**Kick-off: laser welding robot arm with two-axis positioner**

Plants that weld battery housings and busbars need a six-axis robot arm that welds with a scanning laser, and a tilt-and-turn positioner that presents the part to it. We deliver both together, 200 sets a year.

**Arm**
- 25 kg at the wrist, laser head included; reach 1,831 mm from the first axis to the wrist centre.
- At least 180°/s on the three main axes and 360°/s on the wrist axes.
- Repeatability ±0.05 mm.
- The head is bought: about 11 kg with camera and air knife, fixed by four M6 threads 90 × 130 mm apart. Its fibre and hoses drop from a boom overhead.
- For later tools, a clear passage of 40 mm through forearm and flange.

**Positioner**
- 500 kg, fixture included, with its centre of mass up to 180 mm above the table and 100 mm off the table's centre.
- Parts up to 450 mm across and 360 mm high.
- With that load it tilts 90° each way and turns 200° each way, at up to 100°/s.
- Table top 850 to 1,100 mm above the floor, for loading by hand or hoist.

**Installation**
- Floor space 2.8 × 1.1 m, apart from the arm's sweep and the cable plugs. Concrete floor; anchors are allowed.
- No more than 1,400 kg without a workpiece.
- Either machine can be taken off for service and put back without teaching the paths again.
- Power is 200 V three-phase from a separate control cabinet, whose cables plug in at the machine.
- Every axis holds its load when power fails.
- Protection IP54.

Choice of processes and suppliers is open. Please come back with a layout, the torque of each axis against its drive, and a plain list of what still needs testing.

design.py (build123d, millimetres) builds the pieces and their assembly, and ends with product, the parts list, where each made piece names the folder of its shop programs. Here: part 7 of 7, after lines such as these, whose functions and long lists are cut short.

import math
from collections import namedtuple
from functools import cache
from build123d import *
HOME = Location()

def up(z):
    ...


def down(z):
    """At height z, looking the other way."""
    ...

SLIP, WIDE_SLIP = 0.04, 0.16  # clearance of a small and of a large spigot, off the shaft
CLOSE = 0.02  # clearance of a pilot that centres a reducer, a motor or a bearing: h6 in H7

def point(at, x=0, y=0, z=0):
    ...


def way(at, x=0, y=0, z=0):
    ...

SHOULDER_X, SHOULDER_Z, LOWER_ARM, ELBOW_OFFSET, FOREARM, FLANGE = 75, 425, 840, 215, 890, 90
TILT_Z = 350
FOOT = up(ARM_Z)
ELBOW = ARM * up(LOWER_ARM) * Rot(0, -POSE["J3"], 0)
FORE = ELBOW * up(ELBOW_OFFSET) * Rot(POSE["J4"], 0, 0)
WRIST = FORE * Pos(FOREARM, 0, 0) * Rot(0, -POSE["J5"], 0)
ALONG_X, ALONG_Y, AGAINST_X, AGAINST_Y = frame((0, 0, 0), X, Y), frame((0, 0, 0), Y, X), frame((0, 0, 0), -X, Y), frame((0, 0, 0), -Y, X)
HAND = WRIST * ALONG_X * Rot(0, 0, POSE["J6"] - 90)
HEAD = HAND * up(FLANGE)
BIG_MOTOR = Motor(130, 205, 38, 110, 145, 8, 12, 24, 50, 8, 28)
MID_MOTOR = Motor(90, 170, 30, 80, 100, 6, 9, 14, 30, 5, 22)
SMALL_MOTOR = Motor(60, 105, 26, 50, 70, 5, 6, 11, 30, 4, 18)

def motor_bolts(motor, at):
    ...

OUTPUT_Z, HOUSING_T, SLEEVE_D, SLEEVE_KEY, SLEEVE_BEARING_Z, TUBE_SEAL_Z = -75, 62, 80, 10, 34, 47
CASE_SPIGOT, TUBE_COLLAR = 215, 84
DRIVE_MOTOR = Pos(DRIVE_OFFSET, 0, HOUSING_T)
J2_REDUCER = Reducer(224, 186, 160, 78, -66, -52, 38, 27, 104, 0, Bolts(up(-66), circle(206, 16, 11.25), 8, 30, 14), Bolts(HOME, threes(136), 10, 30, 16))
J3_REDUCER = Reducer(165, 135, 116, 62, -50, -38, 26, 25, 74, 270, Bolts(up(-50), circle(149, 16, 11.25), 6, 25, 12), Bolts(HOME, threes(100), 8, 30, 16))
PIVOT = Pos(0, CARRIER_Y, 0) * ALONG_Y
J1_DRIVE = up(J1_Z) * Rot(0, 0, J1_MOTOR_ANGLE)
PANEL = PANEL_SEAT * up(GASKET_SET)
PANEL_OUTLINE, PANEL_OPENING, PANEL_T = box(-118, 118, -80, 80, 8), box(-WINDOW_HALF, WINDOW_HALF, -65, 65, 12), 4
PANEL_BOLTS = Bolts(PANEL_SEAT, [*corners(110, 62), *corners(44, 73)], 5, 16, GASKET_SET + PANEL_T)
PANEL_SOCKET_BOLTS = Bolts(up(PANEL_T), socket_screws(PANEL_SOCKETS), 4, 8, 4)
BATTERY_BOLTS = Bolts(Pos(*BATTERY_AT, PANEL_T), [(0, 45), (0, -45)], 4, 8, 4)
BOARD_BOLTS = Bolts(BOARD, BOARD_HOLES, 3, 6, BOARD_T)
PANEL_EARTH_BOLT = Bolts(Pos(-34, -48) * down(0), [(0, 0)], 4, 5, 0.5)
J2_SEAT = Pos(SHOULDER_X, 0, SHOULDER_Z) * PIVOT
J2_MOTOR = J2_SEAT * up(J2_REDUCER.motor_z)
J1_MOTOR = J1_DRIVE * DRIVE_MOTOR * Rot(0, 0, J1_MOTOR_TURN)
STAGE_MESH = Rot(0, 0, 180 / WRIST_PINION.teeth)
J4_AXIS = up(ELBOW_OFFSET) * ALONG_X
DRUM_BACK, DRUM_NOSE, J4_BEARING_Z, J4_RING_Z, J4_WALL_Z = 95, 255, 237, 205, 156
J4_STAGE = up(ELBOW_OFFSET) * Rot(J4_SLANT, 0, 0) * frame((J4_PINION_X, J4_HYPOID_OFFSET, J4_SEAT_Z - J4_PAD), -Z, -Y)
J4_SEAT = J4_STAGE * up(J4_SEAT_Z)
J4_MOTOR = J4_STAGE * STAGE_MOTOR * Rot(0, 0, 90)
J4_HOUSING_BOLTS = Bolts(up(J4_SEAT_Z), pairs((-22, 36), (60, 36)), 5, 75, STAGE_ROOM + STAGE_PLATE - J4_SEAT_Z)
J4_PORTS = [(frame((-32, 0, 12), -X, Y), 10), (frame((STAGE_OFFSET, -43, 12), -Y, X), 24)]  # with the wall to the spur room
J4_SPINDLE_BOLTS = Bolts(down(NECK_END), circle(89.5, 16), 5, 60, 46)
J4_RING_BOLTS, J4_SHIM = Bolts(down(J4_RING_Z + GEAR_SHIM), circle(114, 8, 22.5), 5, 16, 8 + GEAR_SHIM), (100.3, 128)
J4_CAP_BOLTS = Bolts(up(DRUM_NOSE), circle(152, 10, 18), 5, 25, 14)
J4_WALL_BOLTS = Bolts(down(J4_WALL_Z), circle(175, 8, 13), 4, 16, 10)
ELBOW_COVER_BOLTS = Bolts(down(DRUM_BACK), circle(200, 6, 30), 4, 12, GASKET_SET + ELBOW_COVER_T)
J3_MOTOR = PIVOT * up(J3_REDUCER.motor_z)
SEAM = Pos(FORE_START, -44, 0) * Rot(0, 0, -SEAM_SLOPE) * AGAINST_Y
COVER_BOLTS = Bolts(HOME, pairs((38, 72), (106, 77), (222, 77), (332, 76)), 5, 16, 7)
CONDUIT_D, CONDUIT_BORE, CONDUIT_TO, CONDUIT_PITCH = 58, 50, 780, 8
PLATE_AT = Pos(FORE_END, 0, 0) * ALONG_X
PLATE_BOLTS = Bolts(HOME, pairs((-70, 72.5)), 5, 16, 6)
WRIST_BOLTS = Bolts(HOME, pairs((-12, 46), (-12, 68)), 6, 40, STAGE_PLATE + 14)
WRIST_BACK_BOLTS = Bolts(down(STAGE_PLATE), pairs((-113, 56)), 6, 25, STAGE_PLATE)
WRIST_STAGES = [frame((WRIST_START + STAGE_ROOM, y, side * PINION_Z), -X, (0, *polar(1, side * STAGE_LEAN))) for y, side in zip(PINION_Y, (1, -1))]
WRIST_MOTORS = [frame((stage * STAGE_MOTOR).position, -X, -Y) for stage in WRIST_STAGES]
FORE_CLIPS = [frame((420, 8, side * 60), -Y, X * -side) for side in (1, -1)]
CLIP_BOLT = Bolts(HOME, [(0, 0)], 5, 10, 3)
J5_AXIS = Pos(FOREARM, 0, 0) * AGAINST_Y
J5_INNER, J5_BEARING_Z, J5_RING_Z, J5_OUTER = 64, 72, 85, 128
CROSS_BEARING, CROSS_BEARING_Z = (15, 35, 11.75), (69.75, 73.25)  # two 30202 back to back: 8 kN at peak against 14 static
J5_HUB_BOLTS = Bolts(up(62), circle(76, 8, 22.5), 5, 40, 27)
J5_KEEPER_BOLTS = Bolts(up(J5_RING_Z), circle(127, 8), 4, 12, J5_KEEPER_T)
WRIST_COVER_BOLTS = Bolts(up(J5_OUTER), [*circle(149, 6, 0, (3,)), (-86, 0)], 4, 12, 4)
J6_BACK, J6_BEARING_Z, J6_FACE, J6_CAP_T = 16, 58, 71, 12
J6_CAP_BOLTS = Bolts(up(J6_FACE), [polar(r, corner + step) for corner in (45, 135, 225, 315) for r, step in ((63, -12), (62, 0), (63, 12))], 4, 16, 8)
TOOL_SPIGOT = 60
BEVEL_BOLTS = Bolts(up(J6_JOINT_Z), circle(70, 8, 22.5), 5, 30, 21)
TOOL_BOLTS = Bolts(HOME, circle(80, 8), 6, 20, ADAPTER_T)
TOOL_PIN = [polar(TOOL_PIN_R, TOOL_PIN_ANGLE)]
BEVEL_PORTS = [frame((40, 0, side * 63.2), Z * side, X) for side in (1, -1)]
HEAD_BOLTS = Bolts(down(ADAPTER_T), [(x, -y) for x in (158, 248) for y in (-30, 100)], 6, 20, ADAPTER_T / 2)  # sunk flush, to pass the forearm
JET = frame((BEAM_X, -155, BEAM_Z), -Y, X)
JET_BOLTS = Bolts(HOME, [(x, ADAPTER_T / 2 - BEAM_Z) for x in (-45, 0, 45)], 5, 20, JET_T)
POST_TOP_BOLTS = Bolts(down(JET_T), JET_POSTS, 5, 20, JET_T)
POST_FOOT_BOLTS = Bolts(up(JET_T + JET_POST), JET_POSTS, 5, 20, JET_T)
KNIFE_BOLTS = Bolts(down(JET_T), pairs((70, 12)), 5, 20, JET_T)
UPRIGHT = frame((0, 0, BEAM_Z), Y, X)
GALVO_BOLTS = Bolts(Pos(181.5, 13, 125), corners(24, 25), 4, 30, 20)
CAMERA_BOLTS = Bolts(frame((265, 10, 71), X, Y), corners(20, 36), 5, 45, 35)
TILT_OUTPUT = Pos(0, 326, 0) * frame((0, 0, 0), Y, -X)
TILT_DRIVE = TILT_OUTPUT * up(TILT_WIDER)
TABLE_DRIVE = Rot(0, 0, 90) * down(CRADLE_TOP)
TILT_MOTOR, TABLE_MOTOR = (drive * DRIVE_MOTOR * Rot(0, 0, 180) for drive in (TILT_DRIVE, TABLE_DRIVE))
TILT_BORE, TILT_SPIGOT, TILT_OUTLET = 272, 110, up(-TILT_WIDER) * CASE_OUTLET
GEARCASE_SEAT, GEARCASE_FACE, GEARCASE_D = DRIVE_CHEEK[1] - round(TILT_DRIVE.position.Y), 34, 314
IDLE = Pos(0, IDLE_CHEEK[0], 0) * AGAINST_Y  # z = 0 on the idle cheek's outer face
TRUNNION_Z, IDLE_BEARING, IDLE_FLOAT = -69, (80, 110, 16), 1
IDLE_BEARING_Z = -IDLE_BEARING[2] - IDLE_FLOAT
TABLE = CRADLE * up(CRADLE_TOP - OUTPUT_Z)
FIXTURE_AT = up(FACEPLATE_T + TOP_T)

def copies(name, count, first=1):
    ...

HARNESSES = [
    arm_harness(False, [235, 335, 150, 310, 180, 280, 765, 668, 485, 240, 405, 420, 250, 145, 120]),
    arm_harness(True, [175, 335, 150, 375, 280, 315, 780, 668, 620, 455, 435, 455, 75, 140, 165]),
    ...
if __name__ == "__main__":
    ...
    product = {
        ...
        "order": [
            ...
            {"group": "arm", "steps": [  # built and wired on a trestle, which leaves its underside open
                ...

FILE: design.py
                {"put": copies("J4 cap screw", 10), "from": way(ELBOW * J4_AXIS * J4_CAP_BOLTS.at, z=1), "travel": 55},
                {"put": ["J4 front seal-1"], "from": way(ELBOW * J4_AXIS, z=1), "travel": 80},
                {"group": "forearm", "steps": [
                    {"put": ["Forearm-1"], "from": [0, 0, 1], "travel": 150},
                    {"put": ["Wear sleeve-1"], "from": way(ELBOW * J4_AXIS, z=-1), "travel": 60},
                    {"put": ["J4 liner-1"], "from": way(ELBOW * J4_AXIS, z=-1), "travel": 70},
                ]},
                {"put": ["@forearm"], "from": way(ELBOW * J4_AXIS, z=1), "travel": 200},
                {"group": "J4 spindle", "steps": [
                    {"put": ["J4 spindle-1"], "from": [0, 0, 1], "travel": 150},
                    {"put": ["J4 ring shim-1"], "from": way(ELBOW * J4_AXIS, z=-1), "travel": 80},
                    {"put": ["J4 ring gear-1"], "from": way(ELBOW * J4_AXIS, z=-1), "travel": 80},
                    {"put": copies("J4 ring screw", 8), "from": way(FORE * ALONG_X * J4_RING_BOLTS.at, z=1), "travel": 46},
                ]},
                {"put": ["@J4 spindle"], "from": way(ELBOW * J4_AXIS, z=-1), "travel": 200},
                {"put": copies("J4 spindle screw", 16), "from": way(FORE * ALONG_X * J4_SPINDLE_BOLTS.at, z=1), "travel": 200},
                {"put": ["J4 seal wall-1"], "from": way(ELBOW * J4_AXIS, z=-1), "travel": 100},
                {"put": copies("J4 wall screw", 8), "from": way(ELBOW * J4_AXIS * J4_WALL_BOLTS.at, z=1), "travel": 100},
                {"put": ["J4 rear seal-1"], "from": way(ELBOW * J4_AXIS, z=-1), "travel": 80},
                {"put": copies("Lead bracket", 2), "from": way(ELBOW * J4_AXIS, z=-1), "travel": 80},
                {"put": copies("Lead bracket screw", 4), "from": way(ELBOW * J4_AXIS, z=-1), "travel": 80},
                {"put": ["J4 nose O-ring-1"], "from": way(ELBOW * J4_SEAT, z=1), "travel": 20},
                {"group": "J4 drive", "steps": [
                    {"put": ["J4 pinion housing-1"], "from": [0, 0, 1], "travel": 150},
                    {"put": ["Needle bearing-1"], "from": way(ELBOW * J4_STAGE, z=1), "travel": 180},
                    {"put": ["J4 hypoid pinion-1"], "from": way(ELBOW * J4_STAGE, z=-1), "travel": 100},
                    {"put": ["Mesh shim-1"], "from": way(ELBOW * J4_STAGE, z=1), "travel": 60},
                    {"put": ["Thrust pair inner ring-1", "Thrust pair outer ring-1"], "from": way(ELBOW * J4_STAGE, z=1), "travel": 60},
                    {"put": ["Shaft keeper-1"], "from": way(ELBOW * J4_STAGE, z=1), "travel": 50},
                    {"put": copies("Keeper screw", 4), "from": way(ELBOW * J4_STAGE, z=1), "travel": 50},
                    {"put": ["Wrist wheel-1"], "from": way(ELBOW * J4_STAGE, z=1), "travel": 60},
                    {"put": ["Shaft nut-1"], "from": way(ELBOW * J4_STAGE, z=1), "travel": 40},
                    {"put": ["Dowel-1", "Dowel-2"], "from": way(ELBOW * J4_STAGE, z=1), "travel": 30},
                    {"put": ["J4 motor plate-1"], "from": way(ELBOW * J4_STAGE, z=1), "travel": 40},
                    {"put": ["Small motor O-ring-1"], "from": way(ELBOW * J4_MOTOR, z=1), "travel": 20},
                    {"group": "J4 motor", "steps": [
                        {"put": ["J4 motor stator-1", "J4 motor rotor-1", "J4 motor brake-1", "J4 motor encoder-1"], "from": way(ELBOW * J4_MOTOR, z=1), "travel": 150},
                        {"put": ["Wrist pinion-1"], "from": way(ELBOW * J4_STAGE, z=-1), "travel": 40},
                        {"put": ["Wrist set screw-1"], "from": way(ELBOW * J4_STAGE * STAGE_MESH, y=1), "travel": 20},
                    ]},
                    {"put": ["@J4 motor"], "from": way(ELBOW * J4_STAGE, z=1), "travel": 60},
                    {"put": copies("Small motor screw", 4), "from": way(ELBOW * J4_MOTOR * motor_bolts(SMALL_MOTOR, HOME).at, z=1), "travel": 46},
                ]},
                {"put": ["@J4 drive"], "from": way(ELBOW * J4_STAGE, z=1), "travel": 200},
                {"put": copies("J4 housing screw", 4), "from": way(ELBOW * J4_STAGE * J4_HOUSING_BOLTS.at, z=1), "travel": 85},
                *({"put": [plug], "from": way(ELBOW * J4_STAGE * at, z=1), "travel": 30} for plug, (at, _) in zip(copies("Small grease plug", 2, 4), J4_PORTS)),
                {"put": ["Power clip-1"], "from": way(FORE * AGAINST_Y, z=1), "travel": 100},
                {"put": ["Clip screw-1"], "from": way(FORE * FORE_CLIPS[0] * CLIP_BOLT.at, z=1), "travel": 100},
                {"put": ["Signal clip-1"], "from": way(FORE * AGAINST_Y, z=1), "travel": 100},
                {"put": ["Clip screw-2"], "from": way(FORE * FORE_CLIPS[1] * CLIP_BOLT.at, z=1), "travel": 100},
                {"group": "wrist motors", "steps": [
                    {"put": ["Wrist motor plate-1"], "from": [0, 0, 1], "travel": 150},
                    {"put": ["Small motor O-ring-2"], "from": way(FORE * WRIST_MOTORS[0], z=1), "travel": 20},
                    {"group": "J5 motor", "steps": [
                        {"put": ["J5 motor stator-1", "J5 motor rotor-1", "J5 motor brake-1", "J5 motor encoder-1"], "from": way(FORE * WRIST_MOTORS[0], z=1), "travel": 150},
                        {"put": ["Wrist pinion-2"], "from": way(FORE * WRIST_STAGES[0], z=-1), "travel": 40},
                        {"put": ["Wrist set screw-2"], "from": way(FORE * WRIST_STAGES[0] * STAGE_MESH, y=1), "travel": 20},
                    ]},
                    {"put": ["@J5 motor"], "from": way(FORE * WRIST_STAGES[0], z=1), "travel": 60},
                    {"put": copies("Small motor screw", 4, 5), "from": way(FORE * WRIST_MOTORS[0] * motor_bolts(SMALL_MOTOR, HOME).at, z=1), "travel": 46},
                    {"put": ["Small motor O-ring-3"], "from": way(FORE * WRIST_MOTORS[1], z=1), "travel": 20},
                    {"group": "J6 motor", "steps": [
                        {"put": ["J6 motor stator-1", "J6 motor rotor-1", "J6 motor brake-1", "J6 motor encoder-1"], "from": way(FORE * WRIST_MOTORS[1], z=1), "travel": 150},
                        {"put": ["Wrist pinion-3"], "from": way(FORE * WRIST_STAGES[1], z=-1), "travel": 40},
                        {"put": ["Wrist set screw-3"], "from": way(FORE * WRIST_STAGES[1] * STAGE_MESH, y=1), "travel": 20},
                    ]},
                    {"put": ["@J6 motor"], "from": way(FORE * WRIST_STAGES[1], z=1), "travel": 60},
                    {"put": copies("Small motor screw", 4, 9), "from": way(FORE * WRIST_MOTORS[1] * motor_bolts(SMALL_MOTOR, HOME).at, z=1), "travel": 46},
                    {"put": ["Tool conduit-1"], "from": way(FORE, y=1), "travel": 80},
                ]},
                {"put": ["@wrist motors"], "from": way(FORE * ALONG_X, z=1), "travel": 220},
                {"put": ["Motor plate screw-1", "Motor plate screw-2"], "from": way(FORE * PLATE_AT * PLATE_BOLTS.at, z=1), "travel": 46},
                {"put": ["Dowel-3", "Dowel-4"], "from": way(FORE * ALONG_X, z=1), "travel": 30},
                {"group": "wrist", "steps": [
                    {"put": ["Wrist frame-1"], "from": [0, 0, 1], "travel": 150},
                    {"put": ["J5 bearing inner ring-1", "J5 bearing outer ring-1"], "from": way(FORE * J5_AXIS, z=1), "travel": 80},
                    {"put": ["J5 bearing keeper-1"], "from": way(FORE * J5_AXIS, z=1), "travel": 80},
                    {"put": copies("J5 keeper screw", 8), "from": way(FORE * J5_AXIS * J5_KEEPER_BOLTS.at, z=1), "travel": 80},
                    {"put": ["J5 seal-1"], "from": way(FORE * J5_AXIS, z=-1), "travel": 80},
                    {"group": "J5 hub", "steps": [
                        {"put": ["J5 hub-1"], "from": [0, 0, 1], "travel": 150},
                        {"put": copies("J5 dowel", 2), "from": way(FORE * J5_AXIS, z=1), "travel": 50},
                        {"put": ["Cross bearing outer ring-1"], "from": way(WRIST * AGAINST_Y * down(CROSS_BEARING_Z[0]), z=1), "travel": 40},
                        {"put": ["Cross bearing outer ring-2"], "from": way(FORE * J5_AXIS, z=1), "travel": 40},
                        {"group": "cross shaft", "steps": [
                            {"put": ["J6 bevel pinion-1"], "from": [0, 0, 1], "travel": 150},
                            {"put": ["Cross shaft shim-1"], "from": way(FORE * J5_AXIS, z=1), "travel": 70},
                            {"put": ["Cross bearing inner ring-1"], "from": way(FORE * J5_AXIS, z=1), "travel": 70},
                            {"put": ["Cross spacer-1"], "from": way(FORE * J5_AXIS, z=1), "travel": 60},
                        ]},
                        {"put": ["@cross shaft"], "from": way(FORE * J5_AXIS, z=-1), "travel": 80},
                        {"put": ["Cross bearing inner ring-2"], "from": way(FORE * J5_AXIS, z=1), "travel": 60},
                    ]},
                    {"put": ["@J5 hub"], "from": way(FORE * J5_AXIS, z=-1), "travel": 100},
                    {"put": ["J5 ring shim-1"], "from": way(FORE * J5_AXIS, z=1), "travel": 80},
                    {"put": ["J5 ring gear-1"], "from": way(FORE * J5_AXIS, z=1), "travel": 80},
                    {"group": "wrist body", "steps": [
                        {"put": ["Wrist body-1"], "from": [0, 0, 1], "travel": 150},
                        {"put": ["J6 rear seal-1"], "from": way(WRIST * ALONG_X, z=-1), "travel": 80},
                        {"group": "bevel wheel", "steps": [
                            {"put": ["J6 bevel wheel-1"], "from": [0, 0, 1], "travel": 150},
                            {"put": copies("J6 dowel", 2), "from": way(HAND, z=1), "travel": 30},
                            {"put": ["Bevel wheel shim-1"], "from": way(HAND, z=1), "travel": 30},
                        ]},
                        {"put": ["@bevel wheel"], "from": way(WRIST * ALONG_X, z=1), "travel": 80},
                        {"put": ["J6 bearing inner ring-1", "J6 bearing outer ring-1"], "from": way(WRIST * ALONG_X, z=1), "travel": 40},
                        {"put": ["J6 bearing cap-1"], "from": way(WRIST * ALONG_X, z=1), "travel": 40},
                        {"put": copies("J6 cap screw", 12), "from": way(WRIST * ALONG_X * J6_CAP_BOLTS.at, z=1), "travel": 46},
                        {"put": ["J6 front seal-1"], "from": way(WRIST * ALONG_X, z=1), "travel": 80},
                        {"put": ["Tool flange-1"], "from": way(WRIST * ALONG_X, z=1), "travel": 60},
                        {"put": copies("Flange screw", 8), "from": way(HAND * BEVEL_BOLTS.at, z=1), "travel": 65},
                    ]},
                    {"put": ["@wrist body"], "from": way(FORE * J5_AXIS, z=-1), "travel": 150},
                    {"put": copies("J5 hub screw", 8), "from": way(WRIST * AGAINST_Y * J5_HUB_BOLTS.at, z=1), "travel": 100},
                    {"put": ["Cross shaft shim-2"], "from": way(FORE * J5_AXIS, z=1), "travel": 60},
                    {"put": ["J6 ring gear-1"], "from": way(FORE * J5_AXIS, z=1), "travel": 60},
                    {"put": ["Cross shaft nut-1"], "from": way(FORE * J5_AXIS, z=1), "travel": 40},
                    {"put": ["Wrist needle bearing-1"], "from": way(FORE * WRIST_STAGES[0], z=1), "travel": 180},
                    {"group": "J5 shaft", "steps": [
                        {"put": ["J5 hypoid pinion-1"], "from": [0, 0, 1], "travel": 150},
                        {"put": ["Mesh shim-2"], "from": way(FORE * WRIST_STAGES[0], z=1), "travel": 60},
                        {"put": ["Thrust pair inner ring-2", "Thrust pair outer ring-2"], "from": way(FORE * WRIST_STAGES[0], z=1), "travel": 60},
                    ]},
                    {"put": ["@J5 shaft"], "from": way(FORE * WRIST_STAGES[0], z=1), "travel": 240},
                    {"put": ["Shaft keeper-2"], "from": way(FORE * WRIST_STAGES[0], z=1), "travel": 50},
                    {"put": copies("Keeper screw", 4, 5), "from": way(FORE * WRIST_STAGES[0], z=1), "travel": 50},
                    {"put": ["Wrist needle bearing-2"], "from": way(FORE * WRIST_STAGES[1], z=1), "travel": 180},
                    {"group": "J6 shaft", "steps": [
                        {"put": ["J6 hypoid pinion-1"], "from": [0, 0, 1], "travel": 150},
                        {"put": ["Mesh shim-3"], "from": way(FORE * WRIST_STAGES[1], z=1), "travel": 60},
                        {"put": ["Thrust pair inner ring-3", "Thrust pair outer ring-3"], "from": way(FORE * WRIST_STAGES[1], z=1), "travel": 60},
                    ]},
                    {"put": ["@J6 shaft"], "from": way(FORE * WRIST_STAGES[1], z=1), "travel": 240},
                    {"put": ["Shaft keeper-3"], "from": way(FORE * WRIST_STAGES[1], z=1), "travel": 50},
                    {"put": copies("Keeper screw", 4, 9), "from": way(FORE * WRIST_STAGES[1], z=1), "travel": 50},
                    {"put": ["Wrist wheel-2"], "from": way(FORE * WRIST_STAGES[0], z=1), "travel": 60},
                    {"put": ["Shaft nut-2"], "from": way(FORE * WRIST_STAGES[0], z=1), "travel": 40},
                    {"put": ["Wrist wheel-3"], "from": way(FORE * WRIST_STAGES[1], z=1), "travel": 60},
                    {"put": ["Shaft nut-3"], "from": way(FORE * WRIST_STAGES[1], z=1), "travel": 40},
                    {"put": ["Wrist cover-1"], "from": way(FORE * J5_AXIS, z=1), "travel": 40},
                    {"put": copies("Wrist cover screw", 6), "from": way(FORE * J5_AXIS * WRIST_COVER_BOLTS.at, z=1), "travel": 42},
                    {"put": ["Grease plug-9", "Grease plug-10"], "from": way(FORE * J5_AXIS, z=1), "travel": 30},
                    *({"put": [plug], "from": way(WRIST * at, z=1), "travel": 30} for plug, at in zip(copies("Small grease plug", 2, 6), BEVEL_PORTS)),
                ]},
                {"put": ["@wrist"], "from": way(FORE * ALONG_X, z=1), "travel": 200},
                {"put": ["Wrist power socket-1"], "from": way(ELBOW * ALONG_Y, z=1), "travel": 40},
                {"put": ["Wrist signal socket-1"], "from": way(ELBOW * ALONG_Y, z=1), "travel": 40},
                {"put": copies("Wrist screw", 4), "from": way(FORE * PLATE_AT * WRIST_BOLTS.at, z=1), "travel": 50},
                {"put": ["Wrist back screw-1", "Wrist back screw-2"], "from": way(FORE * PLATE_AT * WRIST_BACK_BOLTS.at, z=1), "travel": 55},
                {"put": ["J1 grommet-1"], "path": [[0, 0, 14], [-20, 14, 0], [0, 0, 300]]},
                {"put": ["Panel gasket-1"], "from": way(FOOT * PANEL, z=1), "travel": 40},
                {"group": "panel", "steps": [
                    {"put": ["Connector panel-1"], "from": [0, 0, 1], "travel": 150},
                    {"put": copies("Standoff", 4), "from": way(FOOT * PANEL, z=1), "travel": 30},
                    {"put": ["Power socket-1", "Signal socket-1"], "from": way(FOOT * PANEL * up(PANEL_T), z=1), "travel": 50},
                    {"put": copies("Socket screw", 8), "from": way(FOOT * PANEL * PANEL_SOCKET_BOLTS.at, z=1), "travel": 38},
                    {"put": ["Battery box-1"], "from": way(FOOT * PANEL, z=1), "travel": 50},
                    {"put": ["Socket screw-9", "Socket screw-10"], "from": way(FOOT * PANEL * BATTERY_BOLTS.at, z=1), "travel": 100},
                    {"put": ["Panel earth lock washer-1"], "from": way(FOOT * PANEL * PANEL_EARTH_BOLT.at, z=1), "travel": 20},
                    {"put": ["Panel earth screw-1"], "from": way(FOOT * PANEL * PANEL_EARTH_BOLT.at, z=1), "travel": 35},
                    {"put": ["Battery board-1"], "from": way(FOOT * PANEL, z=-1), "travel": 40},
                    {"put": copies("Board screw", 4), "from": way(FOOT * PANEL * BOARD_BOLTS.at, z=1), "travel": 36},
                ]},
                {"put": ["@panel"], "from": way(FOOT * PANEL, z=1), "travel": 100},
                {"put": copies("Panel screw", 8), "from": way(FOOT * PANEL_BOLTS.at, z=1), "travel": 42},
                {"put": ["Elbow gasket-1"], "from": way(ELBOW * J4_AXIS, z=-1), "travel": 40},
                {"group": "elbow cover", "steps": [
                    {"put": ["Guide pipe-1"], "from": [0, 0, 1], "travel": 150},
                    {"put": ["Elbow cover-1"], "from": way(ELBOW * J4_AXIS, z=-1), "travel": 40},
                ]},
                {"put": ["@elbow cover"], "from": way(ELBOW * J4_AXIS, z=-1), "travel": 560},  # the open forearm shows its nose pass the leads
                {"put": copies("Elbow cover screw", 6), "from": way(ELBOW * J4_AXIS * ELBOW_COVER_BOLTS.at, z=1), "travel": 40},
                {"put": ["Forearm cover-1"], "from": way(FORE * SEAM, z=1), "travel": 120},
                {"put": copies("Forearm cover screw", 8), "from": way(FORE * SEAM * COVER_BOLTS.at, z=1), "travel": 110},
            ]},
            {"put": ["@arm"], "from": [0, 0, 1], "travel": 200},
            *({"put": copies("Foot screw", 2, first), "path": [[0, 0, 70], [0, 250 * side, 0]]} for first, side in ((1, 1), (3, -1))),
            {"put": ["Dowel-5"], "from": way(HEAD, z=1), "travel": 30},
            {"group": "laser head", "steps": [
                {"put": ["Head adapter-1"], "from": [0, 0, 1], "travel": 150},
                {"put": ["Scan head-1"], "from": way(HEAD, z=1), "travel": 60},
                {"put": copies("Head screw", 4), "from": way(HEAD * HEAD_BOLTS.at, z=1), "travel": 55},
                {"put": ["Galvo cap-1"], "from": way(HEAD, z=1), "travel": 60},
                {"put": copies("Galvo cap screw", 4), "from": way(HEAD * GALVO_BOLTS.at, z=1), "travel": 60},
                {"put": ["Camera module-1"], "from": way(HEAD * ALONG_X, z=1), "travel": 60},
                {"put": copies("Camera screw", 4), "from": way(HEAD * CAMERA_BOLTS.at, z=1), "travel": 75},
                {"put": ["Collimator-1"], "from": way(HEAD * UPRIGHT, z=1), "travel": 60},
                {"put": ["Fibre socket-1"], "from": way(HEAD * UPRIGHT, z=1), "travel": 60},
                {"put": ["Fibre plug-1"], "from": way(HEAD * UPRIGHT, z=1), "travel": 60},
                {"put": ["Sensor tube-1"], "from": way(HEAD * UPRIGHT, z=-1), "travel": 60},
                {"put": ["Sensor hood-1"], "from": way(HEAD * UPRIGHT, z=-1), "travel": 60},
                {"put": ["Air filter-1"], "from": way(HEAD * UPRIGHT, z=-1), "travel": 60},
                {"group": "cross jet", "steps": [
                    {"put": ["Jet plate-1"], "from": [0, 0, 1], "travel": 150},
                    {"put": copies("Jet post", 6), "from": way(HEAD * JET, z=1), "travel": 40},
                    {"put": copies("Jet screw", 6), "from": way(HEAD * JET * POST_TOP_BOLTS.at, z=1), "travel": 50},
                    {"put": ["Air knife-1"], "from": way(HEAD * JET, z=1), "travel": 100},
                    {"put": ["Jet screw-7", "Jet screw-8"], "from": way(HEAD * JET * KNIFE_BOLTS.at, z=1), "travel": 50},
                    {"put": ["Nozzle plate-1"], "from": way(HEAD * JET, z=1), "travel": 40},
                    {"put": copies("Jet screw", 6, 9), "from": way(HEAD * JET * POST_FOOT_BOLTS.at, z=1), "travel": 50},
                ]},
                {"put": ["@cross jet"], "from": way(HEAD * JET, z=1), "travel": 60},
                {"put": copies("Jet screw", 3, 15), "from": way(HEAD * JET * JET_BOLTS.at, z=1), "travel": 50},
            ]},
            {"put": ["@laser head"], "from": way(HEAD, z=1), "travel": 60},
            {"put": copies("Tool screw", 8), "from": way(HEAD * TOOL_BOLTS.at, z=1), "travel": 50},
        ],
        # Rated is the lower of the reducer's life rating (J1, J2, J3, tilt) and the motor's standing torque times ratio and efficiency (0.84 hollow drive, 0.86 cycloidal, 0.75 hypoid).
        # Peak is what the gearing allows on starting and stopping. Stretched out with 25 kg, head included, J2 holds about 1280 N m and J3 460.
        # The tilt axis holds 500 kg with its centre up to 205 above the table top: a steel billet of the table's size on the fixture asks 1740 N m.
        "drives": [{"joint": joint, "by": [f"{joint.title()} motor stator-1", f"{joint.title()} motor rotor-1"], "rated": rated, "peak": peak, "speed": speed, "brake": True, **({"with": "J5"} if joint == "J6" else {})}
                   for joint, rated, peak, speed in (("J1", 1176, 2940, 210), ("J2", 1320, 3060, 210), ("J3", 500, 1030, 265), ("J4", 68, 190, 420), ("J5", 68, 190, 420), ("J6", 40, 110, 720),
                                                     ("tilt", 1764, 4200, 120), ("table", 925, 2200, 190))],
        "tools": [{"on": "Tool flange-1", "at": point(HEAD), "payload_kg": 25}, {"on": "Table top-1", "at": point(TABLE * FIXTURE_AT), "payload_kg": 500}],
        "harnesses": HARNESSES,
        "cables": [{"d": CONDUIT_BORE - 4, "finish": "black rubber",  # the conduit's bending end follows J5 into the hollow flange; it is drawn without its ribs
                    "through": [["forearm", point(FORE, CONDUIT_TO - 10), way(FORE, x=1)], ["wrist", point(WRIST, -10), way(WRIST, x=1)], ["wrist", point(WRIST, J6_BACK + 10), way(WRIST, x=1)]]}],
        "show": [
            {"move": {"J2": -16, "J3": 8, "J6": -24}, "seconds": 1},
            {"move": {"J1": 35, "J2": -25, "J3": 20, "J4": -60, "J5": -50, "J6": 30, "tilt": -70, "table": 120}, "seconds": 1.5},
            {"move": {"J1": -20, "J2": -16, "J3": 8, "J4": 0, "J5": 0, "J6": -24, "tilt": 70, "table": -125}, "seconds": 1.5},
            {"move": {"J1": 0, "tilt": 0, "table": 0}, "seconds": 1},
            {"move": {"J2": 0, "J3": 0, "J6": 0}, "seconds": 1},
            {"move": {"J1": 4, "J5": 4, "table": 90}, "seconds": 2, "steady": True},
        ],
        "spec": {"grams": 1185000, "volts": 200, "watts": 1500, "ip": 54},
        "tolerances": {"together": [["Wrist motor plate", "Wrist frame"], ["J4 pinion housing", "J4 motor plate"], ["J5 hub", "Wrist body"],
                                    ["Deck", "Arm riser base"], ["Deck", "Shim plate"], ["Shim plate", "Stand base"], ["Deck", "Stand base"],
                                    ["Arm riser top", "Foot"], ["Stand top", "Positioner frame"]],
                       "Tool flange": {"features": [{"at": [*TOOL_PIN[0], FLANGE - 4], "d": 4, "position": 0.03}, {"at": [0, 0, FLANGE + 2], "d": TOOL_SPIGOT - SLIP, "position": 0.03}]},
                       "Head adapter": {"features": [{"at": [0, 0, 2], "d": TOOL_SPIGOT, "position": 0.03}]},
                       **{piece: {"features": [{"at": point(seat, z=z), "d": d, "size": "H7", **({"position": place[0]} if place else {})} for seat, z, d, *place in seats]} for piece, seats in {
                           "Foot": [(J1_DRIVE, OUTPUT_Z - 2, TUBE_COLLAR)],
                           "Turret": [(J1_DRIVE, SLEEVE_BEARING_Z + 6, 100), (J1_DRIVE, 4, CASE_SPIGOT), (J1_MOTOR, -4, BIG_MOTOR.spigot),
                                      (J2_SEAT, -2, J2_REDUCER.carrier, CLOSE), (J2_MOTOR, -4, BIG_MOTOR.spigot, CLOSE)],
                           "Lower arm": [(PIVOT, J2_REDUCER.flange_z0 - 6, J2_REDUCER.body), (up(LOWER_ARM) * PIVOT, J3_REDUCER.flange_z0 - 6, J3_REDUCER.body)],
                           "Elbow housing": [(J4_AXIS, J4_BEARING_Z + 6, 140), (PIVOT, -2, J3_REDUCER.carrier, CLOSE), (J3_MOTOR, -3, MID_MOTOR.spigot, CLOSE)],
                           "Wrist frame": [(J5_AXIS, J5_BEARING_Z + 6, 115)],
                           "Wrist body": [(ALONG_X, J6_BEARING_Z + 6, 110)],
                           "Positioner frame": [(up(TILT_Z) * IDLE, IDLE_BEARING_Z + 6, IDLE_BEARING[1], 0.05), (up(TILT_Z) * TILT_DRIVE, GEARCASE_SEAT - 6, TILT_BORE, 0.05)],
                           "Cradle": [(TABLE_DRIVE, SLEEVE_BEARING_Z + 6, 100), (TABLE_DRIVE, 4, CASE_SPIGOT), (TABLE_MOTOR, -4, BIG_MOTOR.spigot),
                                      (TILT_OUTPUT, OUTPUT_Z - 2, TILT_SPIGOT, 0.05), (IDLE, TRUNNION_Z + 2, IDLE_BEARING[0], 0.05)],
                           "Tilt gearcase": [(HOME, SLEEVE_BEARING_Z + 6, 100), (HOME, 4, CASE_SPIGOT), (DRIVE_MOTOR, -4, BIG_MOTOR.spigot)],
                           "Faceplate": [(HOME, 2, TUBE_COLLAR)]}.items()}},
        "stands": False,
        "mounted": [*copies("Floor anchor", 6), *copies("Levelling pad", 6)],  # the anchors go on into the concrete, and are drawn only down to it
    }
